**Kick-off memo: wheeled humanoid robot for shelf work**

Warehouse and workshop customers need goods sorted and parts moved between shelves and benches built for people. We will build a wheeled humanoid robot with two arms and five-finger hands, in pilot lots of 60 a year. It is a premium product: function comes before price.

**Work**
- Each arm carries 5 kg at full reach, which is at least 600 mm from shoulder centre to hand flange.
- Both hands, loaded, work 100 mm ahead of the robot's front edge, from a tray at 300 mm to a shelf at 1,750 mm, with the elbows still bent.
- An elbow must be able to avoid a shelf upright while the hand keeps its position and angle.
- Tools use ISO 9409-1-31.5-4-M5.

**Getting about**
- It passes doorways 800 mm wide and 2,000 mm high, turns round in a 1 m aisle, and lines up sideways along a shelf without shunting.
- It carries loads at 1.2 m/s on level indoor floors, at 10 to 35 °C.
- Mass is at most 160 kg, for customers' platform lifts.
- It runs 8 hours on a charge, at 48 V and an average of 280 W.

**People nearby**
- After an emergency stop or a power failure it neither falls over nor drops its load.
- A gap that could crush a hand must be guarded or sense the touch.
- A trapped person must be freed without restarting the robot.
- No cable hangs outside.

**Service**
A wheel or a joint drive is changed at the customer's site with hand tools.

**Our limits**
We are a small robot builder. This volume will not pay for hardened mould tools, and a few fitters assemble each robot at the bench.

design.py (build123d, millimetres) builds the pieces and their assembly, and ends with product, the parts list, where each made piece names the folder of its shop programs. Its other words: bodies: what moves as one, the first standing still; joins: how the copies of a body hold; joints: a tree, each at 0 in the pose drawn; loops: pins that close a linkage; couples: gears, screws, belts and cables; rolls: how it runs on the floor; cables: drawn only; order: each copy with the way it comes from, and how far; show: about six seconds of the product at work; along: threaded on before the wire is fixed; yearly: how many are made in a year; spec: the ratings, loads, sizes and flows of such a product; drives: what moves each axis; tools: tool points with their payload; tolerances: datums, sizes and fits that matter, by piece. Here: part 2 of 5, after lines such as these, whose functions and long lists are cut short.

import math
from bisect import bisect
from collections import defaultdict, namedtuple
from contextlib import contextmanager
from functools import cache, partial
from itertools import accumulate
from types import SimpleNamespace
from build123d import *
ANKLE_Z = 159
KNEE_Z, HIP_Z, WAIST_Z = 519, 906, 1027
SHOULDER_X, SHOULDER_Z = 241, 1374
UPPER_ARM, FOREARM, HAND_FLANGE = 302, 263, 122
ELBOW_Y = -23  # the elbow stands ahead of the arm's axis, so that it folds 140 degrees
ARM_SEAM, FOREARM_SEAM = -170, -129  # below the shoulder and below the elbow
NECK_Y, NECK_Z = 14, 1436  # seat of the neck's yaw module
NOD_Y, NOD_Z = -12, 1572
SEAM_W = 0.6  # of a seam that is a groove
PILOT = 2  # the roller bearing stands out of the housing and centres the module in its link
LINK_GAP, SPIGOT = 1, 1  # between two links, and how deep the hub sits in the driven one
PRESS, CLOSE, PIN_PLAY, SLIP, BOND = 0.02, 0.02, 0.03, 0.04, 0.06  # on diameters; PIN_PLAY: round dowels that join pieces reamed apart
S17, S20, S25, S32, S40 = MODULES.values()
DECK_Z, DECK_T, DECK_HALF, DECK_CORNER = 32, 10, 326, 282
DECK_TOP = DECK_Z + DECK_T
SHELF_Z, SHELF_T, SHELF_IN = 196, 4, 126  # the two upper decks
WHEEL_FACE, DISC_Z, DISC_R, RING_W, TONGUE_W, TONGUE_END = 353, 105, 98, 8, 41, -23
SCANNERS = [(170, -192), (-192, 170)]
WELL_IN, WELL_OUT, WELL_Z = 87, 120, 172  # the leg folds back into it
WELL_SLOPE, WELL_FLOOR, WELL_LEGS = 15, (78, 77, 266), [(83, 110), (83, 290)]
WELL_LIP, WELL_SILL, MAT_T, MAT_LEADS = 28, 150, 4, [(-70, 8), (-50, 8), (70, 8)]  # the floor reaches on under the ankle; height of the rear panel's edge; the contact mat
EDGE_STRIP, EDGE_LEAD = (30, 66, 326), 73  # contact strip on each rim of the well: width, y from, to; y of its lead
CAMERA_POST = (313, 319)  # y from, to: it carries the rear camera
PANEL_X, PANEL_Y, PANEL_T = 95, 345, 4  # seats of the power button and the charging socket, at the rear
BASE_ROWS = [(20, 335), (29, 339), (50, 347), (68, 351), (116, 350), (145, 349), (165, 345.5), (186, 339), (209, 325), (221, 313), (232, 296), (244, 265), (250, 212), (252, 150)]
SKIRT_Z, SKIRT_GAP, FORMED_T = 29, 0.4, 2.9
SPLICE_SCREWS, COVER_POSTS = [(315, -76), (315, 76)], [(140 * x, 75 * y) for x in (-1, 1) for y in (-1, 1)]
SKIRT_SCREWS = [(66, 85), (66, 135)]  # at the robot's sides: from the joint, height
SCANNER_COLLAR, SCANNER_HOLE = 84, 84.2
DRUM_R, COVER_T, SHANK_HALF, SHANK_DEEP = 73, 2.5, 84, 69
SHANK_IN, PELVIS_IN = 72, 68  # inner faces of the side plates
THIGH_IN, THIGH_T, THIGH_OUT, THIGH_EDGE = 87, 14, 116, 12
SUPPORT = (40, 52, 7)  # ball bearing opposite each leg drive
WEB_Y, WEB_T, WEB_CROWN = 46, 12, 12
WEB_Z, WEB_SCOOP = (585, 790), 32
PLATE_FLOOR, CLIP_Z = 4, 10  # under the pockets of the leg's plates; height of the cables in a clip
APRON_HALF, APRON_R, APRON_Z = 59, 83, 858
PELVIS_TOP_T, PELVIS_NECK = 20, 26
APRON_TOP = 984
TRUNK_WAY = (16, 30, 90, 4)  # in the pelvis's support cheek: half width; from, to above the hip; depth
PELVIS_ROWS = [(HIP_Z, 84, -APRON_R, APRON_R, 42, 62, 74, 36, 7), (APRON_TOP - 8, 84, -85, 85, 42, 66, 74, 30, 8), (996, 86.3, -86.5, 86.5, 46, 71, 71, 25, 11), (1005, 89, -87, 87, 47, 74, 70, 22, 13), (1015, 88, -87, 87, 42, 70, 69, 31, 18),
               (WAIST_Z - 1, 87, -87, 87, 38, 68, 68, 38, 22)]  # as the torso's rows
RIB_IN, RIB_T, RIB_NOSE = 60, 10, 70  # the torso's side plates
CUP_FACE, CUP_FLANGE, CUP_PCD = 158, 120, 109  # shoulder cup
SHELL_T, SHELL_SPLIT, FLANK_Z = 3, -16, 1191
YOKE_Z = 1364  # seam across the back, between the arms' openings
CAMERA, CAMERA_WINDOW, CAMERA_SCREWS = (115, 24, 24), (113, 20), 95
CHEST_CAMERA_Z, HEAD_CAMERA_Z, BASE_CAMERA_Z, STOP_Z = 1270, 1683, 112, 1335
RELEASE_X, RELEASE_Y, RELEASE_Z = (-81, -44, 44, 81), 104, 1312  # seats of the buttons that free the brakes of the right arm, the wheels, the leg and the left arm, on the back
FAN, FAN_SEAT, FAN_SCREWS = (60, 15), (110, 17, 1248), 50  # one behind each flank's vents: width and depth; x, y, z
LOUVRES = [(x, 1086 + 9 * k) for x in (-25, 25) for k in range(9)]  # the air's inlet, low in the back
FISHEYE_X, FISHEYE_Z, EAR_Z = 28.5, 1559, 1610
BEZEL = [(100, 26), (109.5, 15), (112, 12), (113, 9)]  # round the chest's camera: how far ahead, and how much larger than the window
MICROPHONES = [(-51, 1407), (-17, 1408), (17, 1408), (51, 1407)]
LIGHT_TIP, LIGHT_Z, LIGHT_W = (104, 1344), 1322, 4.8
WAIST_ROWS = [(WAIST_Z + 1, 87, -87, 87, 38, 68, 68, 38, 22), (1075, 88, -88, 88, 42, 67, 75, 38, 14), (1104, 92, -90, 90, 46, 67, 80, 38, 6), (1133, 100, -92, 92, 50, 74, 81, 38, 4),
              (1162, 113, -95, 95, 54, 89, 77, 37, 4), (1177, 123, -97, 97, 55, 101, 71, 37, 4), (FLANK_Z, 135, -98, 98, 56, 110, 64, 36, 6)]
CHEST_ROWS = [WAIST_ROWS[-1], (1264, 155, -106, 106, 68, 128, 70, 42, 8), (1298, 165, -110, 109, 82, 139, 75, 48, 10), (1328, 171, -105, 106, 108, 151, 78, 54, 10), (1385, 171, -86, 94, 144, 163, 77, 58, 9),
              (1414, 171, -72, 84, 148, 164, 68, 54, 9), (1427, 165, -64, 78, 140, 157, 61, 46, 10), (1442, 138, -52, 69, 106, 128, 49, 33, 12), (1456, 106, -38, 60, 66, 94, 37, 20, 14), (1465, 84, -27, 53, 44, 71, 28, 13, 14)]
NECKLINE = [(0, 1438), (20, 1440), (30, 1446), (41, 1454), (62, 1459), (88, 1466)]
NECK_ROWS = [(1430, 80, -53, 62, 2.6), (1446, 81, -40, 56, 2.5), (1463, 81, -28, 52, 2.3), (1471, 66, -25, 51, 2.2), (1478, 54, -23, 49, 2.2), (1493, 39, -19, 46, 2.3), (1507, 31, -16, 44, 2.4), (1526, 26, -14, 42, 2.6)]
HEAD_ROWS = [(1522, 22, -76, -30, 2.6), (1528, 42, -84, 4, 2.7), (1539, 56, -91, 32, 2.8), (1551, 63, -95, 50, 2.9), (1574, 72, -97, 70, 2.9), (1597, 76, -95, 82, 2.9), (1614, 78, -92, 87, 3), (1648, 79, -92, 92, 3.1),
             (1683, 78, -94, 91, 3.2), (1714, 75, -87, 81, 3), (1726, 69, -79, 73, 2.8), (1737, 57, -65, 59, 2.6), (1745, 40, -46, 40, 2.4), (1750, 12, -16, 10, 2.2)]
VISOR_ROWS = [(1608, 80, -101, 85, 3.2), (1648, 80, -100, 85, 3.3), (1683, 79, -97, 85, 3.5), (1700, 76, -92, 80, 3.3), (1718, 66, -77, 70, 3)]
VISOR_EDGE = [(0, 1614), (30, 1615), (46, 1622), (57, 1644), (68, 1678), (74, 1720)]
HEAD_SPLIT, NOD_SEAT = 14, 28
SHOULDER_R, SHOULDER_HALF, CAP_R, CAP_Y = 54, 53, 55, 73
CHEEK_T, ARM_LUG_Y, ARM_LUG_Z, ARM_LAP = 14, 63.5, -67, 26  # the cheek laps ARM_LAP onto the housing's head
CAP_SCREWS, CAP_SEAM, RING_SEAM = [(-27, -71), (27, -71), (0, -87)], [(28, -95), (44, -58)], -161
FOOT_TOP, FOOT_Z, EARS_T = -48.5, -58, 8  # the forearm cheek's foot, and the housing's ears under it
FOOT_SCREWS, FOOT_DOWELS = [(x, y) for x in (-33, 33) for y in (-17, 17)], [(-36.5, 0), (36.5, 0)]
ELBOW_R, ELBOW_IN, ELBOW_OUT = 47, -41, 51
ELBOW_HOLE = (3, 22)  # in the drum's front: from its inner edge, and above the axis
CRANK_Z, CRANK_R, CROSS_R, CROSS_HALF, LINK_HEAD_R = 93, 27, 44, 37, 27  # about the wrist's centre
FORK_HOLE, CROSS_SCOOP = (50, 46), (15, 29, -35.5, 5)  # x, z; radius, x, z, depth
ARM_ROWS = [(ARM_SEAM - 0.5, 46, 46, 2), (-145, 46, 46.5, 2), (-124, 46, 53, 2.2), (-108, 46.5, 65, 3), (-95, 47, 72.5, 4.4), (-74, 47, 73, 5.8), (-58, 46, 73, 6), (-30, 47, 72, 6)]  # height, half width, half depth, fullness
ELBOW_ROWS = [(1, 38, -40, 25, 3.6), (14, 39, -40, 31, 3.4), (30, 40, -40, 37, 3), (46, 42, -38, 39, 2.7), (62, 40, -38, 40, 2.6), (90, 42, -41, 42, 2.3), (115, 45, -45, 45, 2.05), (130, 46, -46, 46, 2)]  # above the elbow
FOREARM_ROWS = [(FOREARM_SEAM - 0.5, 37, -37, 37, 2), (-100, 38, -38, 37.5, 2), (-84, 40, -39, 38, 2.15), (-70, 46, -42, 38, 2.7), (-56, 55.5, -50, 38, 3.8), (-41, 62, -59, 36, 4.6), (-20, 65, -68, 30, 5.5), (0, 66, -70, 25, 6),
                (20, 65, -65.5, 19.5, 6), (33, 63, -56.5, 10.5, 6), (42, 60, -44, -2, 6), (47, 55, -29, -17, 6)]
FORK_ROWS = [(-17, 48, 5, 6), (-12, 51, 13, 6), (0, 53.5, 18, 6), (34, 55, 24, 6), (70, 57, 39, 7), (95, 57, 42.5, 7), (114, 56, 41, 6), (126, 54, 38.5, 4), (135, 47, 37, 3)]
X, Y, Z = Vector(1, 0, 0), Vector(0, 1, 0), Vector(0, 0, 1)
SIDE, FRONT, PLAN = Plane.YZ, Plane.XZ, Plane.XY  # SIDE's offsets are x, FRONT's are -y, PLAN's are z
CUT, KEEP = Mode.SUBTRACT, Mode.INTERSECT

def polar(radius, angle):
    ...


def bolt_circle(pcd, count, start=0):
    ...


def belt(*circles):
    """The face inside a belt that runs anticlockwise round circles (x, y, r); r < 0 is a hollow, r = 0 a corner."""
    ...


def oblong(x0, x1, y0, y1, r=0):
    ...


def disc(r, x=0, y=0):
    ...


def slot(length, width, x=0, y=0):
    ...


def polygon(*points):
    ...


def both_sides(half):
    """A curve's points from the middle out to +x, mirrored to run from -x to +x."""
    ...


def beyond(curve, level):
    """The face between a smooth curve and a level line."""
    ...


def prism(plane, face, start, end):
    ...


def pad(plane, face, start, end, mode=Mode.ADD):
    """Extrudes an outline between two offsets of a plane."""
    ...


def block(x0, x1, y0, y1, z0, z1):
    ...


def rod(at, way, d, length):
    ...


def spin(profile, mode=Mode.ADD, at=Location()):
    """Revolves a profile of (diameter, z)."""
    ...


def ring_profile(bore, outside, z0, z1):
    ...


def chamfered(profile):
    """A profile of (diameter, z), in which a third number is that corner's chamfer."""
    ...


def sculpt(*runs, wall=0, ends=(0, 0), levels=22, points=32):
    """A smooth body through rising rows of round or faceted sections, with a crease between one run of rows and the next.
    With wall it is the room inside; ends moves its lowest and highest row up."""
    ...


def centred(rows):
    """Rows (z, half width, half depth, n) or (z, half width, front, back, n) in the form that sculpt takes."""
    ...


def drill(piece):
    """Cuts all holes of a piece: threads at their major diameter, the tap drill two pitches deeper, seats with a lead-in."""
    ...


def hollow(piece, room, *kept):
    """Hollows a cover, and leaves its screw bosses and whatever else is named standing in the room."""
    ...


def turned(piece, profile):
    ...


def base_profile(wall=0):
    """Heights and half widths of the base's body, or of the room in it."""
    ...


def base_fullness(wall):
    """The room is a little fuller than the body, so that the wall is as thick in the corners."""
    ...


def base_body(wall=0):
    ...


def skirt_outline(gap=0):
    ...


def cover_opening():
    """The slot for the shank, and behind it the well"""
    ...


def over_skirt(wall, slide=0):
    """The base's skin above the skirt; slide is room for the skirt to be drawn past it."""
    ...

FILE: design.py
def make_base_cover():
    with BuildPart() as cover:
        over_skirt(FORMED_T)
        pad(PLAN, cover_opening(), 0, 300, CUT)
        add([rod((*at, 220), Z, SCANNER_HOLE, 40) for at in SCANNERS], mode=CUT)
        drill("Base cover")
    return cover.part


def make_scanner_collar():
    """Its slope runs out on the cover, which falls away towards +x."""
    d, top = SCANNER_COLLAR, 255
    with BuildPart() as collar:
        spin([(d - 4, 229), (d, 229), (d, top), (44, top), (44, top - 3), (54, top - 3), (d - 4, 241)])
        spin([(0, -30), (d + 8, -30), (d + 8, -1.6), (72, 4.2), (50, 12), (0, 12)], KEEP, Location((0, 0, 248), (0, 5, 0)))
    return collar.part


def make_cover_post():
    return turned("Cover post", ring_profile(0, 16, SHELF_Z + SHELF_T, BASE_ROWS[-1][0] - FORMED_T - 0.05))


def skirt_body(wall=0):
    """The base's body with the front left wheel's axle along +x, flat in front of the wheel."""
    return base_body(wall).rotate(Axis.Z, 45).intersect(block(230 - wall, WHEEL_FACE - wall, -300, 300, 0, 300)).solid()


def make_skirt():
    """One of four corners, in two hands. Two are bonded into the front half and two into the rear half, and each half draws off to reach the wheels"""
    with BuildPart() as skirt:
        add(skirt_body())
        add(skirt_body(FORMED_T), mode=CUT)
        pad(SIDE, skirt_outline(), 200, 400, KEEP)
        pad(PLAN, polygon((0.2, 0), (400.2, -400), (400.2, 400)), 0, 300, KEEP)
        drill("Skirt left")
    return skirt.part


def splice_bar(low):
    """Lies between the deck's edge and the skirt, with two arms on the deck."""
    pad(PLAN, oblong(DECK_HALF + 0.5, 400, -SPLICE_SCREWS[1][1], SPLICE_SCREWS[1][1]), low, DECK_TOP + 13)
    for x, y in SPLICE_SCREWS:
        pad(PLAN, belt((x, y, 7), (400, y, 7)), DECK_TOP, DECK_TOP + 13)


def make_skirt_splice():
    """Lies behind the joint of two corners, at the front and the rear, and slides over the deck's edge"""
    with BuildPart() as splice:
        splice_bar(SKIRT_Z)
        pad(PLAN, oblong(DECK_HALF - 10, 400, -SPLICE_SCREWS[1][1], SPLICE_SCREWS[1][1], 4), SKIRT_Z, DECK_Z - 0.3)
        add(base_body(FORMED_T + 0.1), mode=KEEP)
    return splice.part


def make_skirt_bracket():
    """Stays on the deck at each side; both halves of the skirt are screwed to it"""
    half, top = SPLICE_SCREWS[1][1], SKIRT_SCREWS[1][1] + 12
    with BuildPart() as bracket:
        splice_bar(DECK_TOP)
        pad(SIDE, oblong(-half, half, DECK_TOP, top, 6) - [oblong(*sorted((12 * y, 56 * y)), DECK_TOP + 18, top - 10, 8) for y in (-1, 1)], DECK_HALF + 7, 400)
        add(base_body(FORMED_T + 0.02), mode=KEEP)
        drill("Skirt bracket")
    return bracket.part


def base_skin(y, z, wall):
    """The point of the base's skin on its +x side, at a depth under it, and the way out there."""
    rows = base_profile(wall)
    (z0, w0), (z1, w1) = next((a, b) for a, b in zip(rows, rows[1:]) if b[0] > z)
    slope, n = (w1 - w0) / (z1 - z0), base_fullness(wall)
    w = w0 + slope * (z - z0)
    x = (w ** n - abs(y) ** n) ** (1 / n)
    return (x, y, z), Vector(x * x, y * abs(y), -w * w * slope).normalized()


def wheel_face(r, gap=0):
    """A circle on the wheel's face, less the skirt's tongue."""
    return disc(r, 0, DISC_Z) - belt((TONGUE_END + TONGUE_W / 2, DISC_Z, TONGUE_W / 2 + gap), (150, DISC_Z, TONGUE_W / 2 + gap)) - oblong(-200, 200, -100, SKIRT_Z)


def make_wheel_cover():
    with BuildPart() as cover:
        pad(PLAN, wheel_face(DISC_R - RING_W - 0.2, 0.2), -1, 1)
    return cover.part


def make_light_ring(upper):
    """The ring round a wheel cover: the tongue and the skirt's edge part it in two."""
    arcs = (wheel_face(DISC_R, 0.2) - disc(DISC_R - RING_W, 0, DISC_Z)).faces().sort_by(SortBy.AREA)
    with BuildPart() as ring:
        pad(PLAN, arcs[-1 if upper else 0], -1, 1)
    return ring.part


def well_floor(below=0):
    """What lies above the well's sloping floor, or above a level so far under it."""
    y, z, _ = WELL_FLOOR
    z -= below / math.cos(math.radians(WELL_SLOPE))
    return polygon((y, z), (400, z + (400 - y) * math.tan(math.radians(WELL_SLOPE))), (400, 300), (y, 300))


def make_well_cheek():
    """Lines one side of the opening that the leg folds into"""
    with BuildPart() as cheek:
        pad(SIDE, well_floor(6), WELL_IN - 8, WELL_IN + 3)
        pad(PLAN, oblong(WELL_IN + 2, WELL_OUT + 2.5, 54, 400), WELL_Z - 2.5, 300)
        for x, y in WELL_LEGS:
            pad(PLAN, disc(6, x, y), DECK_TOP, WELL_Z - 8)
        pad(SIDE, well_floor(3), 0, WELL_IN, CUT)
        pad(PLAN, oblong(0, WELL_OUT, 50, 420), WELL_Z, 300, CUT)
        pad(PLAN, disc(2, WELL_IN + EDGE_STRIP[0] / 2, EDGE_LEAD), WELL_Z - 3, WELL_Z, CUT)  # for the contact strip's lead
        add(base_body(FORMED_T + 0.8), mode=KEEP)
        add(block(0, 200, PANEL_Y - PANEL_T - 1, 400, 0, 300), mode=CUT)  # the rear panel's bosses pass here
        drill("Well cheek left")
    return cheek.part


def make_well_floor():
    with BuildPart() as floor:
        pad(PLAN, oblong(0.3 - WELL_IN, WELL_IN - 0.3, -WELL_LIP, WELL_FLOOR[2], 2), -3, 0)
        with Locations(*MAT_LEADS):
            Hole(3)
    return floor.part


def make_contact_mat(wide, start, end):
    """A flat pressure switch in a rubber skin, on z = 0"""
    with BuildPart() as mat:
        pad(PLAN, oblong(-wide / 2, wide / 2, start, end, 3), 0, MAT_T)
        chamfer(mat.faces().sort_by(Axis.Z)[-1].edges(), 1)
    return mat.part


def make_rear_panel():
    """Closes the cover under the well, and carries the rear camera, the power button and the charging socket"""
    with BuildPart() as panel:
        over_skirt(2.5, slide=3)
        add(block(0.4 - WELL_OUT, WELL_OUT - 0.4, 300, 400, 0, WELL_Z), mode=KEEP)
        pad(FRONT, oblong(-WELL_IN, WELL_IN, WELL_SILL, 300, 6), -400, -300, CUT)
        pad(PLAN, oblong(-62, 62, *CAMERA_POST), DECK_TOP, BASE_CAMERA_Z + 14)
        pad(PLAN, oblong(-62, 62, CAMERA_POST[0] - 18, CAMERA_POST[0]), DECK_TOP, DECK_TOP + 12)
        add([block(59 * x, 62 * x, CAMERA_POST[0], 348, BASE_CAMERA_Z - 30, BASE_CAMERA_Z + 14) for x in (-1, 1)])
        pad(FRONT, oblong(-42, 42, DECK_TOP + 20, BASE_CAMERA_Z - 20, 8), -CAMERA_POST[1], -CAMERA_POST[0], CUT)
        pad(FRONT, slot(*CAMERA_WINDOW, 0, BASE_CAMERA_Z), -400, -330, CUT)
        for x in (-PANEL_X, PANEL_X):
            add(rod((x, PANEL_Y - PANEL_T, BASE_CAMERA_Z), Y, 35, 12).intersect(base_body()))
            add([rod((x, PANEL_Y, BASE_CAMERA_Z), Y, 29, 12), rod((x, 330, BASE_CAMERA_Z), Y, 22.4, 20)], mode=CUT)  # IEC 60947 22 mm panel hole
        drill("Rear panel")
    return panel.part


def make_panel_unit(socket):
    """A push button, or the charging socket with its three sunken contacts; the head seats on z = 0."""
    with BuildPart() as unit:
        spin(chamfered([(0, -30), (20, -30), (20, -16), (22, -16), (22, 0), (25, 0), (25, 2.2, 1), (17, 2.2), (17, 2.5), (0, 2.5)]))
        for at in bolt_circle(9, 3, 90) * socket:
            pad(PLAN, disc(1.5, *at), -12, 3, CUT)
    return unit.part


def make_cable_clip():
    """Stands on z = 0; the cables run along y."""
    with BuildPart() as clip:
        pad(PLAN, oblong(-17, 17, -10, 10, 2), 0, 1.5)
        pad(FRONT, oblong(-15.5, 15.5, 1, CLIP_Z + 6, 3) - oblong(-14, 14, CLIP_Z - 4.5, CLIP_Z + 4.5, 2), -3, 3)
    return clip.part


# ================================================================ leg (each piece about its lower joint's axis)
SHANK, THIGH = KNEE_Z - ANKLE_Z, HIP_Z - KNEE_Z
CREASE = round(math.sqrt(DRUM_R ** 2 - SHANK_DEEP ** 2))  # where the flat of the shank leaves the drum


def shank_side(less):
    r, y, z = DRUM_R - less, SHANK_DEEP + 20, math.sqrt((DRUM_R + 20) ** 2 - (SHANK_DEEP + 20) ** 2) + 0.01
    return belt((0, 0, r), (y, z, -20 - less), (y, SHANK - z, -20 - less), (0, SHANK, r), (-y, SHANK - z, -20 - less), (-y, z, -20 - less))


def make_shank_plate(driven):
    side = 1 if driven else -1
    with BuildPart() as plate:
        pad(SIDE, shank_side(COVER_T), side * SHANK_IN, side * (SHANK_IN + S40.lid))
        pad(SIDE, oblong(-32, 32, 82, SHANK - 82, 14), side * SHANK_IN, side * (SHANK_IN + S40.lid - PLATE_FLOOR), CUT)
        drill("Shank drive plate" if driven else "Shank support plate")
    return plate.part


SHANK_WEB = (40, 48, 88)  # -y from, to; distance from each axis


def make_shank_web():
    with BuildPart() as web:
        pad(FRONT, oblong(-SHANK_IN, SHANK_IN, SHANK_WEB[2], SHANK - SHANK_WEB[2]), SHANK_WEB[0], SHANK_WEB[1])
        pad(FRONT, oblong(-44, 44, SHANK_WEB[2] + 26, SHANK - SHANK_WEB[2] - 26, 25), SHANK_WEB[0], SHANK_WEB[1], CUT)
        drill("Shank web")
    return web.part


def make_shank_hood():
    """Half of the round end, at knee and ankle."""
    with BuildPart() as hood:
        pad(SIDE, disc(DRUM_R), -SHANK_HALF, SHANK_HALF)
        chamfer(hood.edges().filter_by(GeomType.CIRCLE), 1)
        pad(SIDE, disc(DRUM_R - COVER_T), -SHANK_HALF, SHANK_HALF, CUT)
        add(block(-100, 100, -100, -0.1, 0.4 - CREASE + 3, 100), mode=KEEP)
        drill("Shank hood")
    return hood.part


def make_shank_panel():
    with BuildPart() as panel:
        pad(SIDE, shank_side(0) - shank_side(COVER_T - 0.1), -SHANK_HALF, SHANK_HALF)
        add(block(-100, 100, -100, 0, CREASE - 3, SHANK - CREASE + 3), mode=KEEP)
        for x in (-1, 1):
            for z in (SHANK_WEB[2] + 12, SHANK - SHANK_WEB[2] - 12):
                add(block(x * SHANK_IN, x * (SHANK_IN - 13), 1 - SHANK_DEEP, -53, z - 5, z + 5))
            pad(PLAN, polygon((x * (SHANK_HALF - 4), -SHANK_DEEP), (x * SHANK_HALF, -SHANK_DEEP), (x * SHANK_HALF, 1.2 - SHANK_DEEP)), CREASE + 5, SHANK - CREASE - 5, CUT)
        drill("Shank panel")
    return panel.part


def leg_boss(driven, z, inner):
    """On a thigh plate or pedestal: the boss that meets a module's hub, or the stub in a support bearing."""
    face, stub = inner + S40.lid, SUPPORT[0] - SLIP
    if driven:
        pad(SIDE, disc(S40.seal[0] / 2 + 6, 0, z), face + LINK_GAP, THIGH_IN)
    else:
        spin(chamfered([(0, face - SUPPORT[2]), (stub, face - SUPPORT[2], 0.4), (stub, face + 0.5), (SUPPORT[0] + 4, face + 0.5), (SUPPORT[0] + 4, THIGH_IN), (0, THIGH_IN)]), at=Location((0, 0, z), (0, -90, 0)))


def thigh_outline(less):
    return belt((0, 0, DRUM_R - less), (0, THIGH, DRUM_R - less))


def make_thigh_plate(driven):
    side = 1 if driven else -1
    with BuildPart() as plate:
        pad(SIDE, thigh_outline(3.2), side * THIGH_IN, side * (THIGH_IN + THIGH_T))
        pad(SIDE, oblong(-52, 36, 62, THIGH - 62, 20), side * (THIGH_IN + PLATE_FLOOR), side * (THIGH_IN + THIGH_T), CUT)
        leg_boss(driven, 0, SHANK_IN)
        leg_boss(driven, THIGH, PELVIS_IN)
        drill("Thigh drive plate" if driven else "Thigh support plate")
    return plate.part


def make_thigh_cover():
    with BuildPart() as cover:
        pad(SIDE, thigh_outline(0), THIGH_IN, THIGH_OUT)
        fillet(cover.faces().sort_by(Axis.X)[-1].edges(), THIGH_EDGE)
        pad(SIDE, thigh_outline(3), THIGH_IN, THIGH_IN + THIGH_T, CUT)
        pad(SIDE, thigh_outline(8), THIGH_IN, THIGH_OUT - 3, CUT)
        drill("Thigh cover")
    return cover.part


def web_outline():
    low, high = WEB_Z[0] - KNEE_Z, WEB_Z[1] - KNEE_Z
    scoop = lambda z, up: Pos(0, z) * Rot(0, 0, 90 - 90 * up) * belt((-48, 52, 45), (0, 190, 190), (48, 52, 45))
    return (oblong(-THIGH_IN, THIGH_IN, low, high) - scoop(high - WEB_SCOOP, 1) - scoop(low + WEB_SCOOP, -1)).face()


def make_thigh_web():
    with BuildPart() as web:
        pad(FRONT, web_outline(), -WEB_Y - WEB_T, -WEB_Y)
        pad(FRONT, oblong(-50, 50, 118, 220, 16), -WEB_Y - WEB_T + 4, -WEB_Y, CUT)
        drill("Thigh web")
    return web.part


def make_web_fairing():
    r = (THIGH_IN ** 2 + WEB_CROWN ** 2) / (2 * WEB_CROWN)
    with BuildPart() as fairing:
        pad(FRONT, web_outline(), -WEB_Y, -WEB_Y + WEB_CROWN + 3)
        add(prism(PLAN, disc(r, 0, WEB_Y - WEB_CROWN - 2 + r) & oblong(0.3 - THIGH_IN, THIGH_IN - 0.3, 0, 100), 0, THIGH), mode=KEEP)
        hollow("Web fairing", prism(PLAN, disc(r - 2.5, 0, WEB_Y - WEB_CROWN - 2 + r) & oblong(-68, 68, 0, 100), 106, 232))
        drill("Web fairing")
    return fairing.part


PELVIS_TOP = WAIST_Z - LINK_GAP - HIP_Z  # above the hip


def make_pelvis_cheek(driven):
    side, r = 1 if driven else -1, DRUM_R - COVER_T
    top, neck = PELVIS_TOP - PELVIS_TOP_T * driven, PELVIS_NECK
    blend = math.sqrt((r + 12) ** 2 - (neck + 12) ** 2) + 0.01
    with BuildPart() as cheek:
        pad(SIDE, belt((0, 0, r), (neck + 12, blend, -12), (neck, top, 0), (-neck, top, 0), (-neck - 12, blend, -12)), side * PELVIS_IN, side * (PELVIS_IN + S40.lid))
        if not driven:  # the trunk climbs past the hip's drive here
            pad(SIDE, oblong(-TRUNK_WAY[0], TRUNK_WAY[0], *TRUNK_WAY[1:3], 11), -PELVIS_IN, -PELVIS_IN - TRUNK_WAY[3], CUT)
        drill("Pelvis drive cheek" if driven else "Pelvis support cheek")
    return cheek.part


def make_pelvis_top():
    end, neck, r = PELVIS_IN + S40.lid + 1, PELVIS_NECK, 50
    blend = math.sqrt((r + 12) ** 2 - (neck + 12) ** 2) + 0.01
    with BuildPart() as top:
        pad(PLAN, belt((end - 5, 5 - neck, 5), (end - 5, neck - 5, 5), (blend, neck + 12, -12), (0, 0, r), (-blend, neck + 12, -12), (-PELVIS_IN, neck, 0), (-PELVIS_IN, -neck, 0), (-blend, -neck - 12, -12), (0, 0, r), (blend, -neck - 12, -12)),
            PELVIS_TOP - PELVIS_TOP_T, PELVIS_TOP)
        drill("Pelvis top")
    return top.part


def make_hip_drum():
    """Front or rear half of the dark drum round the hip module."""
    face, neck, top = PELVIS_IN + S40.lid, PELVIS_NECK + 16, APRON_TOP - HIP_Z - 0.3
    with BuildPart() as drum:
        pad(SIDE, disc(DRUM_R), -SHANK_HALF, SHANK_HALF)
        add(block(-face - 2.5, face + 2.5, -neck - 3, neck + 3, 0, top))
        pad(SIDE, disc(DRUM_R - COVER_T), -face - 0.3, face + 0.3, CUT)
        add(block(-face - 0.3, face + 0.3, -neck, neck, 0, 100), mode=CUT)
        pad(SIDE, disc(50), -100, 100, CUT)
        add(block(-100, 100, -100, -0.1, -100, 100), mode=KEEP)
        drill("Hip drum")
    return drum.part


def make_pelvis_cover():
    """Front or rear half of the band under the waist, with the apron that lies on the drum."""
    rows, rim, low, band = [(z - HIP_Z, *rest) for z, *rest in PELVIS_ROWS], DRUM_R + 0.3, APRON_Z - HIP_Z, APRON_TOP - HIP_Z
    crown = [(-APRON_HALF, 0), (-APRON_HALF, rim + 2), (-43, APRON_R - 0.6), (-36, APRON_R), (36, APRON_R), (43, APRON_R - 0.6), (APRON_HALF, rim + 2), (APRON_HALF, 0)]
    with BuildPart() as cover:
        spin([(2 * r, x) for x, r in crown], at=Rot(0, 90, 0))
        add(prism(FRONT, oblong(-APRON_HALF - 0.1, APRON_HALF + 0.1, low, 200, 14) & oblong(-100, 100, -100, 0), 0.1, 100), mode=KEEP)
        add(sculpt(rows).intersect(block(-100, 100, -100, -0.1, -1, 200)))
        add([prism(FRONT, oblong(*sorted((x * (APRON_HALF + 0.05), x * 120)), -20, band, 12), -1, 100) for x in (-1, 1)], mode=CUT)
        pad(SIDE, disc(rim), -100, 100, CUT)
        add([block(-100, 100, -PELVIS_NECK - 19.3, 0, 0, band), block(3 - APRON_HALF, APRON_HALF - 3, -rim + 1, 0, 0, band + 4)], mode=CUT)
        hollow("Pelvis cover", sculpt(rows, wall=COVER_T, ends=(0, 1)).intersect(block(-100, 100, -100, 1, band + COVER_T, 200)).solid())
        add(block(-PELVIS_IN - S40.lid - 0.5, PELVIS_IN + S40.lid + 0.5, -PELVIS_NECK - 10, 0, 0, band + 6), mode=CUT)
        drill("Pelvis cover")
    return cover.part


# ================================================================ torso (about the middle of the floor under the robot)
FLOOR_TOP, NECK_TOP = WAIST_Z + S32.lid, NECK_Z + S17.lid
SPINE = (40, 48, 1172, 1302)  # y from, to; z from, to
BAR_T, BAR_HALF, BAR_H = 8, 86, 32


def make_torso_floor():
    with BuildPart() as floor:
        pad(PLAN, disc(79) & oblong(-80, 80, -68, 68), WAIST_Z, FLOOR_TOP)
        drill("Torso floor")
    return floor.part


def make_torso_side():
    z = CHEST_CAMERA_Z
    half = [(33, FLOOR_TOP, 0), (92, 1105, -59), (RIB_NOSE - 10, z - 12, 10), (RIB_NOSE - 10, z + 12, 10), (0, SHOULDER_Z, 61), (26, NECK_Z, 0)]
    with BuildPart() as side:
        pad(SIDE, belt(*half, *[(-y, z, r) for y, z, r in half[::-1]]), RIB_IN, RIB_IN + RIB_T)
        pad(SIDE, belt((0, 1165, 20), (0, 1278, 30)), RIB_IN, RIB_IN + RIB_T, CUT)
        pad(SIDE, disc(S25.barrel / 2, 0, SHOULDER_Z), RIB_IN, RIB_IN + RIB_T, CUT)
        drill("Torso side")
    return side.part


def make_spine_plate():
    with BuildPart() as plate:
        pad(FRONT, oblong(-RIB_IN, RIB_IN, *SPINE[2:]), -SPINE[1], -SPINE[0])
        pad(FRONT, disc(36, 0, (SPINE[2] + SPINE[3]) / 2), -SPINE[1], -SPINE[0], CUT)
        drill("Spine plate")
    return plate.part


def make_camera_bar():
    with BuildPart() as bar:
        pad(FRONT, oblong(-BAR_HALF, BAR_HALF, -BAR_H / 2, BAR_H / 2, 5), RIB_NOSE, RIB_NOSE + BAR_T)
        pad(FRONT, slot(44, 14), RIB_NOSE, RIB_NOSE + BAR_T, CUT)
        drill("Camera bar")
    return bar.part


NECK_PLATE = (-24, 47)


def make_neck_plate():
    with BuildPart() as plate:
        pad(PLAN, oblong(-RIB_IN - RIB_T - 1, RIB_IN + RIB_T + 1, *NECK_PLATE, 6), NECK_Z, NECK_TOP)
        drill("Neck plate")
    return plate.part

def shoulder_cup_profile():
    seat, tube = RIB_IN + RIB_T - CUP_FACE + S25.lid, S25.barrel + 6
    return chamfered([(S25.seal[1], S25.lid, 0.4), (tube, S25.lid, 1), (tube, seat + 8), (CUP_FLANGE, seat + 8, 0.5), (CUP_FLANGE, seat, 0.5), (S25.barrel, seat, 0.5), (S25.barrel, 0),
                      (S25.roller[1] + SLIP, 0, 0.4), (S25.roller[1] + SLIP, PILOT), (S25.seal[1], PILOT)])


def make_shoulder_cup():
    return turned("Shoulder cup", shoulder_cup_profile())


def make_computer():
    """Stands on z = 0, its fan on top."""
    with BuildPart() as case:
        pad(PLAN, oblong(-55, 55, -55, 55, 8), 0, 70)
        pad(PLAN, disc(38) - disc(13), 62, 70, CUT)
        for k in range(7):
            pad(PLAN.rotated((0, 0, 360 * k / 7)), oblong(10, 36, -1, 1), 62, 68)
        drill("Computer")
    return case.part


@cache
def torso_body(wall=0):
    return sculpt(WAIST_ROWS, CHEST_ROWS, wall=wall, ends=(-1, -wall) if wall else (0, 0))


def light_band(grow=0):
    (x, z), low, high = LIGHT_TIP, LIGHT_Z - LIGHT_W / 2, LIGHT_Z + LIGHT_W / 2
    return belt((-x, z, 1 + grow), (-67, low + 35, 35 + grow), (67, low + 35, 35 + grow), (x, z, 1 + grow), (65, high + 35, grow - 35), (-65, high + 35, grow - 35))


def torso_shell(name, y0, y1, z0, z1, *kept):
    """The part of the hollow torso between two depths and two heights, with its openings for arms, neck and air."""
    add(torso_body().intersect(block(-200, 200, y0, y1, z0, z1)))
    hollow(name, torso_body(SHELL_T), *kept)
    if z1 > SHOULDER_Z:
        pad(SIDE, disc(42, 0, SHOULDER_Z), -200, 200, CUT)
        pad(PLAN, oblong(-83, 83, -29.5, 55, 38), 1452, 1500, CUT)
        long, y = (16, -29) if y1 < 0 else (40, 10)
        add([prism(SIDE, slot(long, 3.5, y, 1212 + 8 * k), 120 * x, 200 * x) for k in range(10) for x in (-1, 1)], mode=CUT)


def camera_tunnel(y, z):
    """A rim from the camera's face at y out to the shell."""
    return prism(FRONT, slot(CAMERA_WINDOW[0] + 8, CAMERA_WINDOW[1] + 8, 0, z), -y, -y - math.copysign(30, y))


def camera_window(y, z):
    wide, high = CAMERA_WINDOW
    add(Solid.make_loft([FRONT.offset(-y - math.copysign(out, y)) * slot(wide + grow, high + grow, 0, z).outer_wire() for out, grow in ((-1, -0.5), (19, 9))], ruled=True), mode=CUT)
    add(prism(FRONT, slot(CAMERA[0] + 1, CAMERA[1] + 1, 0, z), -y, -y + math.copysign(20, y)), mode=CUT)


CHEST_CAMERA_Y = RIB_NOSE + BAR_T + CAMERA[2] + 0.3
MICROPHONE_Y, STOP_Y = -66, 101


def breast_outline():
    """The front is made in two pieces that meet in the light strip, and are bonded beyond its tips"""
    x, z = LIGHT_TIP
    return belt((-200, 1417, 0), (-x, z, 0), (-66, LIGHT_Z + 35, 35), (66, LIGHT_Z + 35, 35), (x, z, 0), (200, 1417, 0), (200, 1500, 0), (-200, 1500, 0))


def make_chest_shell():
    with BuildPart() as shell:
        torso_shell("Chest shell", -200, SHELL_SPLIT, 1300, 1500, block(-58, 58, -100, MICROPHONE_Y, 1402, 1413))
        pad(FRONT, breast_outline(), 0, 130, KEEP)
        pad(FRONT, beyond(both_sides(NECKLINE), 1500), 0, 120, CUT)
        pad(FRONT, light_band(0.1), 60, 130, CUT)
        add([rod((x, -50, z), -Y, 2.2, 50) for x, z in MICROPHONES], mode=CUT)
    return shell.part


def make_belly_shell():
    with BuildPart() as shell:
        torso_shell("Belly shell", -200, SHELL_SPLIT, 1000, 1410)
        add(Solid.make_loft([FRONT.offset(y) * slot(CAMERA_WINDOW[0] + grow, CAMERA_WINDOW[1] + grow, 0, CHEST_CAMERA_Z).outer_wire() for y, grow in BEZEL], ruled=True).cut(torso_body(SHELL_T / 2)))
        pad(FRONT, breast_outline(), 0, 130, CUT)
        pad(FRONT, light_band(0.1), 60, 130, CUT)
        camera_window(-CHEST_CAMERA_Y + 4, CHEST_CAMERA_Z)
        add(prism(FRONT, slot(CAMERA[0] + 1, CAMERA[1] + 1, 0, CHEST_CAMERA_Z), 80, CHEST_CAMERA_Y), mode=CUT)
        drill("Belly shell")
    return shell.part


def fan_duct():
    """Leads all of a fan's air to the vents of its flank."""
    (x, y, z), half = FAN_SEAT, FAN[0] / 2
    walls = lambda t: oblong(y - half - t, y + half + t, z - half - 9 - t, z + half + 9 + t, 4 + t)
    return prism(SIDE, walls(2), x, 200).cut(prism(SIDE, walls(0), x + 3, 201), rod((x - 1, y, z), X, FAN[0] - 3, 5))


def make_fan():
    """Blows towards its seat on z = 0."""
    half, deep = FAN[0] / 2, FAN[1]
    with BuildPart() as fan:
        pad(PLAN, oblong(-half, half, -half, half, 4) - disc(half - 1.5), 0, deep)
        pad(PLAN, disc(13), 0, deep - 1)
        for k in range(4):
            pad(PLAN.rotated((0, 0, 90 * k)), oblong(12, half - 1, -1.5, 1.5), 0, 2)
        for k in range(7):
            add(Rot(0, 0, 360 * k / 7) * Pos(0, 0, deep / 2 + 0.5) * Rot(35, 0, 0) * block(10, half - 3.5, -7, 7, -0.5, 0.5))
        drill("Fan")
    return fan.part


def make_back_shell():
    posts = [rod((x * (RIB_IN + RIB_T / 2), 64.4, STOP_Z + 15), Y, 10, 50) for x in (-1, 1)]  # pass a blow on the stop button to the torso's sides
    buttons = [((0, STOP_Y, STOP_Z), 44), *(((x, RELEASE_Y, RELEASE_Z), 29) for x in RELEASE_X)]  # seat, and its diameter
    with BuildPart() as shell:
        torso_shell("Back shell", SHELL_SPLIT, 200, FLANK_Z + 8.2, 1500, *(rod(Vector(at) - Y * PANEL_T, Y, d + 6, 30) for at, d in buttons), *posts, fan_duct(), fan_duct().mirror(Plane.YZ))
        add([block(-200, 200, -30, 200, YOKE_Z, 1500), block(-200, 200, -30, 0, SHOULDER_Z - 42, 1500)], mode=CUT)
        camera_window(CHEST_CAMERA_Y - 4, CHEST_CAMERA_Z)
        add(prism(FRONT, slot(CAMERA[0] + 1, CAMERA[1] + 1, 0, CHEST_CAMERA_Z), -80, -CHEST_CAMERA_Y), mode=CUT)
        for at, d in buttons:
            add([rod(at, Y, d, 30), rod(Vector(at) - Y * 20, Y, 22.4, 30)], mode=CUT)  # IEC 60947 22 mm panel hole
        drill("Back shell")
    return shell.part


def make_yoke_shell():
    with BuildPart() as shell:
        torso_shell("Yoke shell", SHELL_SPLIT, 200, YOKE_Z, 1500)
        add([block(-83, 83, -30, 15, 1452, 1500), block(-200, 200, -30, 0, 0, SHOULDER_Z + 42)], mode=CUT)
        add([prism(PLAN, slot(30, 2.5).rotate(Axis.Z, 90).translate((x * (93 + 5.5 * k), 12)), 1440, 1470) for k in range(3) for x in (-1, 1)], mode=CUT)
    return shell.part


def make_waist_shell():
    with BuildPart() as shell:
        torso_shell("Waist shell", SHELL_SPLIT, 200, 1000, FLANK_Z + 7.8)
        add([prism(FRONT, slot(42, 4, *at), -70, -120) for at in LOUVRES], mode=CUT)
        drill("Waist shell")
    return shell.part


def make_light_strip():
    with BuildPart() as strip:
        add(torso_body().intersect(prism(FRONT, light_band(), 60, 130)))
        add(Pos(0, 5, 0) * torso_body(), mode=CUT)
    return strip.part


def make_stop_button():
    return turned("", chamfered([(0, -46), (21, -46), (21, -14), (22, -14), (22, 0), (30, 0), (30, 8, 1), (20, 8), (20, 14), (40, 14, 1), (40, 26, 5), (0, 27)]))


def make_panel_nut():
    with BuildPart() as nut:
        pad(PLAN, polygon(*bolt_circle(31, 6)) - disc(11), -PANEL_T - 6, -PANEL_T)
    return nut.part


def make_neck_sleeve(side):
    """Front (-1) or rear (1) half."""
    name, rows = "Neck sleeve " + ("front" if side < 0 else "rear"), centred(NECK_ROWS)
    with BuildPart() as sleeve:
        add(sculpt(rows).intersect(block(-100, 100, NECK_Y + 0.1 * side, 100 * side, 1400, 1600)))
        hollow(name, sculpt(rows, wall=2, ends=(-4, 0.5)))
        add(block(-100, 100, NECK_PLATE[0], NECK_PLATE[1], 1400, NECK_TOP + 0.3), mode=CUT)
        add([block(x * 56, x * 100, -100, 100, 1400, NECK_TOP + 0.3) for x in (-1, 1)], mode=CUT)
        drill(name)
    return sleeve.part


# ================================================================ neck and head (post, plate and bar about the nodding axis)
def stem_blend(r, across, blend):
    """How far from a barrel's centre a hollow of radius blend lies, between the barrel and a straight stem."""
    return math.sqrt((r + blend) ** 2 - (across + blend) ** 2) + 0.01


def make_neck_post():
    y, foot, r, face = NECK_Y - NOD_Y, NECK_TOP + LINK_GAP - NOD_Z, S17.barrel / 2 + 3, NOD_SEAT + S17.lid
    with BuildPart() as post:
        pad(SIDE, belt((y - 22, foot, 0), (y + 22, foot, 0), (y + 10, foot + 40, 12), (y + 44.5, foot + 76, -30), (y + 8.5, 20, 6), (0, 0, r), (y - 26.5, -stem_blend(r, 14.5 - y, 12) - 1, -12), (y - 44.5, foot + 76, -30), (y - 10, foot + 40, 12)), -17, 17)
        pad(SIDE, disc(r), 17, face)
        pad(SIDE, disc(S17.barrel / 2), -17, NOD_SEAT, CUT)
        pad(SIDE, oblong(y - 16.5, y + 16.5, foot + 6, foot + 44, 5.5), -17, 17, CUT)
        drill("Neck post")
    return post.part


HEAD_PLATE = (NOD_SEAT + S17.lid + LINK_GAP, NOD_SEAT + S17.lid + LINK_GAP + 7)
HEAD_BAR_Y = -52 - NOD_Y  # the plate's front edge


def make_head_plate():
    z = HEAD_CAMERA_Z - NOD_Z
    with BuildPart() as plate:
        pad(SIDE, belt((0, 0, 20), (10, z + 4, 10), (HEAD_BAR_Y + 3, z + 11, 3), (HEAD_BAR_Y + 3, z - 32, 3)), *HEAD_PLATE)
        pad(SIDE, belt((-4, 42, 8), (-9, z - 14, 14)), *HEAD_PLATE, CUT)
        drill("Head plate")
    return plate.part


def make_head_bar():
    z = HEAD_CAMERA_Z - NOD_Z
    with BuildPart() as bar:
        pad(FRONT, oblong(-55, 55, z - 32, z + 13, 5), -HEAD_BAR_Y, 7 - HEAD_BAR_Y)
        pad(FRONT, oblong(-22, 22, z - 20, z + 4, 7), -HEAD_BAR_Y, 7 - HEAD_BAR_Y, CUT)
        drill("Head bar")
    return bar.part


HEAD_CAMERA_Y = HEAD_BAR_Y + NOD_Y - 7 - CAMERA[2] - 0.3
FISHEYE_Y, REAR_EYE = -92, (89, 1660)


def head_shell(name, y0, y1, *kept):
    hollow(name, sculpt(centred(HEAD_ROWS), wall=COVER_T, ends=(COVER_T, -COVER_T), levels=30), *kept)
    add(block(-100, 100, y0, y1, 1500, 1800), mode=KEEP)
    pad(PLAN, oblong(-31, 31, -73, 110, 14), 1500, 1545, CUT)  # the neck comes through here
    pad(PLAN, oblong(-31, 31, 0, 110, 14), 1500, 1572, CUT)


def eye_socket(at, way):
    return rod(Vector(at) - way * 14, way, 28, 24)


def eye_hole(at, way):
    """A dish with a raised ring round the lens."""
    place = Location(Plane(at, z_dir=way))
    spin([(0, -20), (18.1, -20), (18.1, -3), (19, -3), (19, -0.3), (23.5, -0.3), (34, 7), (0, 7)], CUT, place)
    spin(chamfered([(19, -5), (22, -5), (22, 1.2, 0.5), (19, 1.2)]), at=place)


def make_face_shell():
    eyes, visor = [(x, FISHEYE_Y, FISHEYE_Z) for x in (-FISHEYE_X, FISHEYE_X)], sculpt(centred(VISOR_ROWS))
    with BuildPart() as shell:
        add(sculpt(centred(HEAD_ROWS), levels=30))
        add(visor.intersect(prism(FRONT, beyond(both_sides(VISOR_EDGE), 1730), 20, 120)))
        add((Pos(0, -1.5) * visor).intersect(prism(FRONT, slot(CAMERA_WINDOW[0] + 10, CAMERA_WINDOW[1] + 11, 0, HEAD_CAMERA_Z), 60, 120)))  # rim of the camera's window
        head_shell("Face shell", -120, HEAD_SPLIT, camera_tunnel(HEAD_CAMERA_Y + 3, HEAD_CAMERA_Z), *(eye_socket(at, -Y) for at in eyes))
        camera_window(HEAD_CAMERA_Y, HEAD_CAMERA_Z)
        for at in eyes:
            eye_hole(at, -Y)
        add([rod((x * 76.5, 0, EAR_Z), X * x, 16.1, 6) for x in (-1, 1)] + [rod((x * 70, 0, EAR_Z), X * x, 8.1, 8) for x in (-1, 1)], mode=CUT)
        drill("Face shell")
    return shell.part


def make_rear_head_shell():
    eye = (0, *REAR_EYE)
    with BuildPart() as shell:
        add(sculpt(centred(HEAD_ROWS), levels=30))
        head_shell("Rear head shell", HEAD_SPLIT, 120, eye_socket(eye, Y))
        eye_hole(eye, Y)
        drill("Rear head shell")
    return shell.part


def make_fisheye_camera():
    return turned("", [(0, -19), (18, -19), (18, -3), (18.8, -3), (18.8, 0.6), (16, 0.6), (15, -0.6), (10, 0.8), (0, 1.4)])


def make_ear_button():
    return turned("", [(0, -5), (8, -5), (8, 0), (16, 0), (16, 2), (13, 4.2), (7, 5.6), (0, 6)])


# ================================================================ arm (each piece about its joint's centre)
STEM_END = CUP_FACE + LINK_GAP - SHOULDER_X


def make_shoulder_housing():
    r, half, wide = S25.barrel / 2 + 3, 28.5, 27
    blend = stem_blend(r, half, 12)
    with BuildPart() as housing:
        pad(FRONT, belt((STEM_END, -half, 0), (-blend, -half - 12, -12), (0, 0, r), (-blend, half + 12, -12), (STEM_END, half, 0)), -wide, wide)
        pad(FRONT, Rot(0, 0, 180) * disc(r), wide, SHOULDER_HALF)
        pad(FRONT, disc(S25.barrel / 2), -wide, SHOULDER_HALF - S25.lid, CUT)
        pad(FRONT, oblong(STEM_END + 9, -20, -24.5, 24.5, 5.5), -wide, wide, CUT)
        drill("Shoulder housing")
    return housing.part


def make_shoulder_cover(side):
    """Front (-1) or rear (1) half of the drum round the roll module, with the cone towards the torso."""
    name, root = "Shoulder cover " + ("front" if side < 0 else "rear"), CHEST_ROWS[3][1] + 1 - SHOULDER_X

    def body(less):
        drum = prism(FRONT, disc(SHOULDER_R - less), -SHOULDER_HALF - 1.5 + less * (side > 0) - 1, SHOULDER_HALF + less)
        return drum.fuse(Solid.make_cone(44 - less, 52 - less, -root - 14 + less, Plane((root - less, 0, 0), z_dir=X)))

    with BuildPart() as cover:
        add(body(0))
        hollow(name, body(2))
        add(block(-100, 100, 0.1 * side, -SHOULDER_HALF if side < 0 else 100, -100, 100), mode=KEEP)
        drill(name)
    return cover.part


ARM_CHEEK = (SHOULDER_HALF + LINK_GAP, SHOULDER_HALF + LINK_GAP + CHEEK_T)  # ahead of the shoulder's centre


def make_arm_cheek():
    """Carries the arm from the shoulder's hub. Its inner face laps onto the housing's head, with two rows of screws and two dowels"""
    low = ARM_LUG_Z - ARM_LAP + 6
    with BuildPart() as cheek:
        pad(FRONT, belt((-21, low, 6), (21, low, 6), (12, -52, 21), (0, 0, 32), (-12, -52, 21)), *ARM_CHEEK)
        pad(FRONT, belt((0, -54, 4.5), (0, 0, 4.5)), ARM_CHEEK[1] - 4.5, ARM_CHEEK[1], CUT)  # cable way
        pad(FRONT, belt((0, -60, 5.5), (0, -48, 5.5)), *ARM_CHEEK, CUT)
        drill("Arm cheek")
    return cheek.part


def make_arm_housing():
    r, front, back = S20.barrel / 2 + 3, 2 - ARM_CHEEK[0], ARM_LUG_Y - 2
    with BuildPart() as housing:
        pad(PLAN, disc(r), ARM_SEAM, ARM_LUG_Z)
        pad(PLAN, belt((-29, front, 2), (29, front, 2), (0, 0, r)), ARM_LUG_Z - ARM_LAP, ARM_LUG_Z)  # the head that the cheek laps onto
        pad(PLAN, belt((0, 0, r), (31, back, 2), (-31, back, 2)), ARM_LUG_Z - 8, ARM_LUG_Z)  # lug for the rear cover
        pad(PLAN, disc(S20.barrel / 2), ARM_SEAM + S20.lid, ARM_LUG_Z, CUT)
        drill("Arm housing")
    return housing.part


ARM_NOTCH = 34  # half width


def shoulder_sweep():
    """The room that the shoulder's cone needs above the upper arm."""
    return polygon((-70, -71.5), (0, -56), (70, -71.5), (70, 0), (-70, 0))


def make_arm_lid():
    """Closes the notches of the two covers, under the shoulder"""
    with BuildPart() as lid:
        pad(FRONT, (Pos(0, -1.5) * shoulder_sweep() - shoulder_sweep()) & oblong(0.05 - ARM_NOTCH, ARM_NOTCH - 0.05, -100, 0), -SHOULDER_HALF, SHOULDER_HALF - 0.5)
    return lid.part


def make_arm_cover(side):
    """Front (-1) or rear (1) half of the upper arm, with the round cap over the shoulder; its roof is notched to pass the cheek. Both are drawn as the front one."""
    name, rows, inner, sweep = "Arm cover " + ("front" if side < 0 else "rear"), centred(ARM_ROWS), SHOULDER_HALF + 3, shoulder_sweep()
    drop = lambda less: belt((0, 0, CAP_R - less), (0, -36, 27 - less))
    cap = lambda less, start: Solid.make_loft([FRONT.offset(y) * drop(less + edge).outer_wire() for y, edge in ((start, 0), (CAP_Y - 3 - less / 2, 0), (CAP_Y + 0.5 - less * 0.8, 1.5), (CAP_Y + 2.5 - less, 6))], ruled=True)
    body, (low, high), room = sculpt(rows), CAP_SEAM, [(z + 2.5 * (-130 < z < -90), *sizes) for z, *sizes in rows]  # the room is higher where the cover flares
    seam = lambda grow: polygon((-high[0] - grow, high[1]), (-low[0] - grow, low[1] - grow), (low[0] + grow, low[1] - grow), (high[0] + grow, high[1]))
    with BuildPart() as cover:
        add(body.intersect(block(-100, 100, -100, -0.1, -200, 0)))
        add(prism(FRONT, seam(SEAM_W) - seam(0), 30, 100).cut(Pos(0, SEAM_W) * body), mode=CUT)  # the cap is one with its half of the tube, and the seam between them a groove
        pad(PLAN, disc(60) - disc(ARM_ROWS[0][1] - SEAM_W / 2), RING_SEAM, RING_SEAM + SEAM_W, CUT)
        add(cap(0, inner))
        hollow(name, sculpt(room, wall=2.2, ends=(-1, -2)).fuse(cap(2.2, inner - 1)), prism(FRONT, Pos(0, -1.5) * sweep, -1, SHOULDER_HALF + 0.5))
        pad(FRONT, sweep, -1, inner, CUT)
        add(block(-ARM_NOTCH, ARM_NOTCH, -SHOULDER_HALF - 1, 1, ARM_LUG_Z, 0), mode=CUT)
        drill(name)
    return cover.part


ELBOW_STEM, ELBOW_FLOOR = (21, 31, UPPER_ARM + ARM_SEAM - LINK_GAP), 10.5  # half width, half depth, top; the plate on the hub


def make_elbow_housing():
    (wide, deep, top), r = ELBOW_STEM, S20.barrel / 2 + 3
    with BuildPart() as housing:
        pad(SIDE, belt((ELBOW_Y, 0, r), (deep - 30, 40, 30), (deep, top, 0), (-deep, top, 0), (-deep - 12, stem_blend(r, deep + ELBOW_Y, 12), -12)), -wide, wide)
        pad(SIDE, disc(r, ELBOW_Y), ELBOW_IN, -wide)
        pad(SIDE, disc(S20.barrel / 2, ELBOW_Y), ELBOW_IN + S20.lid, wide, CUT)
        pad(SIDE, oblong(-22, 22, 48, top - ELBOW_FLOOR, 5.5), -wide, wide, CUT)
        drill("Elbow housing left")
    return housing.part


def make_elbow_cover(side):
    """Inner (-1) or outer (1) half of the arm below its seam, with the elbow's drum."""
    name, rows = "Elbow cover " + ("inner" if side < 0 else "outer") + " left", centred(ELBOW_ROWS)
    with BuildPart() as cover:
        add(sculpt(rows))
        pad(SIDE, disc(ELBOW_R, ELBOW_Y), ELBOW_IN, ELBOW_OUT)
        room = sculpt(rows, wall=2, ends=(2, 1))
        hollow(name, room.fuse(prism(SIDE, disc(ELBOW_R - 2, ELBOW_Y), ELBOW_IN - 1, ELBOW_OUT + 1)))
        add(block(0.1 * side, ELBOW_IN if side < 0 else 100, -100, 100, -100, 200).fuse(block(0.1 * side, 100 * side, -100, 100, ELBOW_R + 2.5, 200)), mode=KEEP)
        if side < 0:
            pad(FRONT, disc(1.5, ELBOW_IN + ELBOW_HOLE[0], ELBOW_HOLE[1]), -ELBOW_Y, ELBOW_R - ELBOW_Y, CUT)
        drill(name)
    return cover.part


FOREARM_CHEEK, CHEEK_WAY = (ELBOW_IN - LINK_GAP - 12, ELBOW_IN - LINK_GAP), (9, -38.5)  # x from, to; y, z of the cable's hole


def forearm_ears(r, *inner):
    """The plan of the cheek's foot and of the housing's flange: round the barrel, with ears of radius r for the four screws, or with other corners on the inner side."""
    (x, y), barrel, tip = FOOT_SCREWS[-1], (0, 0, S17.barrel / 2 + 3), FOOT_DOWELS[1][0]
    return belt(barrel, (x, -y, r), (tip, 0, r - 1), (x, y, r), barrel, *(inner or [(-x, y, r), (-tip, 0, r - 1), (-x, -y, r)]))


def make_forearm_cheek(trimmed=True):
    """An angle in one piece: the cheek on the elbow's hub, and a foot that lies round the forearm's module"""
    (outer, inner), (front, back) = FOREARM_CHEEK, (-27, 22)
    r, end, hub = S17.barrel / 2 + 3, FOOT_DOWELS[1][0] + 5.5, (ELBOW_Y, 0, 25)
    notch = (front - 10, -stem_blend(25, ELBOW_Y - front, 10), -10)  # passes the cover's fold
    with BuildPart() as cheek:
        pad(SIDE, belt((front, FOOT_Z, 0), (back, FOOT_Z, 0), (back - 6, -36, 6), hub, notch), inner - 6, inner)
        pad(SIDE, belt((front + 9, -47, 6), (back - 10, -47, 6), (back - 9, -37, 6), (ELBOW_Y, 0, 22), (*notch[:2], -13)), outer, inner - 6)
        pad(SIDE, oblong(-r, r, FOOT_Z, FOOT_TOP), inner, end)
        pad(SIDE, belt((*CHEEK_WAY, 3.5), (ELBOW_Y, 0, 3.5)), outer, outer + 3.5, CUT)  # cable way
        if trimmed:
            pad(PLAN, oblong(inner, 60, -60, 60) - forearm_ears(6.5, (inner, back + 12, -12), (outer, back, 0), (outer, front, 0), (inner, front - 12, -12)), FOOT_Z, FOOT_TOP, CUT)
        drill("Forearm cheek left")
    return cheek.part


def make_forearm_housing():
    with BuildPart() as housing:
        pad(PLAN, disc(S17.barrel / 2 + 3), FOREARM_SEAM, FOOT_Z)
        pad(PLAN, forearm_ears(5.5), FOOT_Z - EARS_T, FOOT_Z)
        pad(PLAN, disc(S17.barrel / 2), FOREARM_SEAM + S17.lid, FOOT_Z, CUT)
        drill("Forearm housing")
    return housing.part


def make_forearm_cover(side):
    """Inner (-1) or outer (1) half of the forearm, with its cheek beside the elbow's drum."""
    name, rows = "Forearm cover " + ("inner" if side < 0 else "outer") + " left", centred(FOREARM_ROWS)
    x0, x1 = ELBOW_IN - 1.6, ELBOW_OUT + 1
    fold = lambda less: polygon((-100, -82), (less - 40.5, -82), (less - 35, -30), (-100, -30))  # the upper arm lies here when the elbow is folded
    room = [(z + 2.2 * (-80 < z < -50), *sizes) for z, *sizes in rows]  # higher where the cover flares
    with BuildPart() as cover:
        add(sculpt(rows, levels=26, points=40).intersect(block(0.1 * side, 100 * side, -100, 100, -200, 100)))
        hollow(name, sculpt(room, wall=2, ends=(-1, -2), levels=26, points=40), prism(SIDE, fold(2), x0 - 2, x1 + 2), block(x0 - 2, x1 + 2, 22, 100, FOOT_TOP + 0.4, FOOT_TOP + 3.5))
        pad(SIDE, disc(ELBOW_R + 1, ELBOW_Y) + fold(0) + oblong(-100, 100, -32, 100) + oblong(ELBOW_Y, 100, FOOT_TOP + 2.4, 0), x0, x1, CUT)
        drill(name)
    return cover.part


FORK_TOP = FOREARM + FOREARM_SEAM - LINK_GAP  # above the wrist's centre
FORK_SEAT, FORK_CHEEK = -31, (CROSS_HALF + 1, CROSS_HALF + 8)
FORK_END, FORK_LAP, FORK_DOWELS = 25, 4.5, (21, 17.5)  # half width of the top's two ends; thickness of the support cheek on it; y of the dowels in the drive cheek and in the support cheek
FORK_SCREWS = [(y, FORK_TOP - 4) for y in (-9, 0, 9)] + [(y, FORK_TOP - 10.5) for y in (-20.5, 20.5)]  # the support cheek's two rows
TRUNNION, SPOT_FACE = (10, 12, 7.5, 18), 0.2  # flanged bush: bore, outside, length, flange
ROD_BUSH, ROD_BOSS, ROD_SEAT = (8, 10, 4), 7, 1  # bore, outside, length; radius of the bosses on cross and crank; how deep each screw's shoulder sits in them
CRANK = (FORK_SEAT - S17.lid - LINK_GAP - 6, FORK_SEAT - S17.lid - LINK_GAP)
ROD = (CRANK[0] - 4.7, CRANK[0] - 0.3)


def make_fork_top():
    """Its two ribs lie beside the pitch module, and take the support cheek's lower screws."""
    r, blend = 33.5, polar(37.02, 46)
    half = lambda end: [(*blend, -3.5), (31.2, FORK_END - 2, 2), (end, FORK_END, 0), (end, -FORK_END, 0), (31.2, 2 - FORK_END, 2), (blend[0], -blend[1], -3.5), (0, 0, r)]
    with BuildPart() as top:
        pad(PLAN, belt(*[(x, -y, k) for x, y, k in half(FORK_CHEEK[0])], *[(-x, y, k) for x, y, k in half(S17.lid + 1.5 - FORK_SEAT)]), FORK_TOP - 14, FORK_TOP)
        add([block(-50, 50, -17, 17, 0, FORK_TOP - 8), block(-50, FORK_SEAT + 3, -50, 50, 0, FORK_TOP - 8)], mode=CUT)
        for y in (-1, 1):  # the cable way: one for the left arm, one for the right
            pad(PLAN, belt((0, 0, 4), (8, 14 * y, 4.5)), FORK_TOP - 14, FORK_TOP - 4, CUT)
            pad(PLAN, belt((8, 14 * y, 4.5), (8, 40 * y, 4.5)), FORK_TOP - 14, FORK_TOP - 4, CUT)
        drill("Fork top")
    return top.part


def make_fork_drive_cheek():
    """Its upper step carries the pitch module, its lower step the cross."""
    seat, top = FORK_SEAT - S17.lid, FORK_TOP - 8
    with BuildPart() as cheek:
        pad(SIDE, belt((0, 0, 10.5), (60.5, 26, -50), (0, CRANK_Z, 31), (FORK_END, top, 0), (-FORK_END, top, 0), (0, CRANK_Z, 31), (-60.5, 26, -50)), -FORK_CHEEK[1], FORK_SEAT)
        add([block(-60, seat, -50, 50, CRANK_Z - 29.5, 200), block(seat, 0, -50, 50, -50, CRANK_Z - 34)], mode=CUT)
        drill("Fork drive cheek")
    return cheek.part


def make_fork_support_cheek():
    with BuildPart() as cheek:
        half = [(0, CRANK_Z - 10, 22), (*FORK_SCREWS[-1], 4.5), (FORK_DOWELS[1], FORK_TOP - 4, 4)]
        pad(SIDE, belt((0, 0, 11), *half, *[(-y, z, r) for y, z, r in half[::-1]]), *FORK_CHEEK)
        pad(SIDE, belt((0, 36, 6), (0, CRANK_Z - 4, 13), (7, CRANK_Z + 18, 5.5), (-7, CRANK_Z + 18, 5.5), (0, CRANK_Z - 4, 13)), *FORK_CHEEK, CUT)
        pad(SIDE, oblong(-40, 40, FORK_TOP - 15, FORK_TOP + 5), FORK_CHEEK[0] + FORK_LAP, FORK_CHEEK[1], CUT)  # the screws' heads lie under the cover
        drill("Fork support cheek")
    return cheek.part


def make_fork_cover(side):
    """Front (-1) or rear (1) half, with a quarter of the barrel that closes it under the pitch module."""
    name, rows, r = "Fork cover " + ("front" if side < 0 else "rear") + " left", centred(FORK_ROWS), S17.barrel / 2 + 0.1
    body, half = sculpt(rows, points=40), block(-100, 100, 0.1 * side, 100 * side, -100, 200)
    barrel = (disc(r + 1.3, 0, CRANK_Z) & oblong(-50, 50, 0, CRANK_Z)) + oblong(-FORK_ROWS[4][2] - 2, FORK_ROWS[4][2] + 2, CRANK_Z, CRANK_Z + 1.5) - disc(r, 0, CRANK_Z)
    with BuildPart() as cover:
        add(body)
        hollow(name, sculpt(rows, wall=2, ends=(2, -1.7), points=40))
        pad(PLAN, disc(37.6), FORK_TOP + 0.15, FORK_TOP + 3, CUT)
        pad(FRONT, oblong(-CROSS_HALF - 1, CROSS_HALF + 1, -60, CRANK_Z - 0.2, 12), -60, 60, CUT)
        pad(SIDE, barrel, FORK_SEAT + 0.4, CROSS_HALF + 0.6)
        add(half, mode=KEEP)
        if side < 0:
            add(block(ROD[0] - 2.8, FORK_SEAT, -60, -7, -60, CRANK_Z - 12), mode=CUT)  # the push rod shows here
            pad(FRONT, disc(1, *FORK_HOLE), 0, 60, CUT)
        else:
            pad(FRONT, oblong(30, 48.5, 28, 54, 4), -60, -8, CUT)  # cable way
        drill(name)
    return cover.part


def make_wrist_crank():
    with BuildPart() as crank:
        pad(SIDE, belt((0, 0, 17), (-CRANK_R, 0, ROD_BOSS)), *CRANK)
        drill("Wrist crank")
    return crank.part


def make_push_rod():
    eye, half = 7.5, 3.5
    x, z = half + 10, stem_blend(eye, half, 10)
    with BuildPart() as link:
        pad(SIDE, belt((0, 0, eye), (x, z, -10), (x, CRANK_Z - z, -10), (0, CRANK_Z, eye), (-x, CRANK_Z - z, -10), (-x, z, -10)), *ROD)
        drill("Push rod")
    return link.part


def make_shoulder_screw():
    """Shoulder 8 x 6, M6, low head; its shoulder seats on z = 0."""
    with BuildPart() as screw:
        spin(chamfered([(0, -5), (6, -5, 0.5), (6, 0), (7.97, 0, 0.1), (7.97, 6), (12, 6), (12, 8, 0.4), (0, 8)]))
        pad(PLAN, polygon(*bolt_circle(4.6, 6)), 5, 8, CUT)
    return screw.part


def make_bush(bore, outside, length, flange=0):
    """Rolled steel strip with a PTFE lining, drawn as pressed in: it is sold oversize. The body goes down from z = 0, and the flange lies above."""
    wall = (outside - bore) / 2 * bool(flange)
    with BuildPart() as bush:
        spin([(bore, wall - length), (outside - 1.2 * math.tan(math.radians(20)), wall - length), (outside, wall - length + 0.6), (outside, 0), *[(flange, 0), (flange, wall)] * bool(flange), (bore, wall)])
        if flange:
            fillet(bush.edges().filter_by(GeomType.CIRCLE).group_by(Axis.Z)[-1].sort_by(SortBy.RADIUS)[0], 0.9 * wall)
        add(block(-0.09, 0.09, -outside, 0, -length, length), mode=CUT)  # the joint
    return bush.part


CROSS_Y = (-CROSS_HALF, 12, 41)  # front, seam, back


def cross_outline(less=0):
    z = math.sqrt((CROSS_R - 8) ** 2 - (CROSS_HALF - 8) ** 2) - 0.02
    corner = lambda x, y: (x * (CROSS_HALF - 8), y * z, 8 - less)
    return belt(corner(1, -1), corner(1, 1), (0, 0, CROSS_R - less), corner(-1, 1), corner(-1, -1), (0, 0, CROSS_R - less))
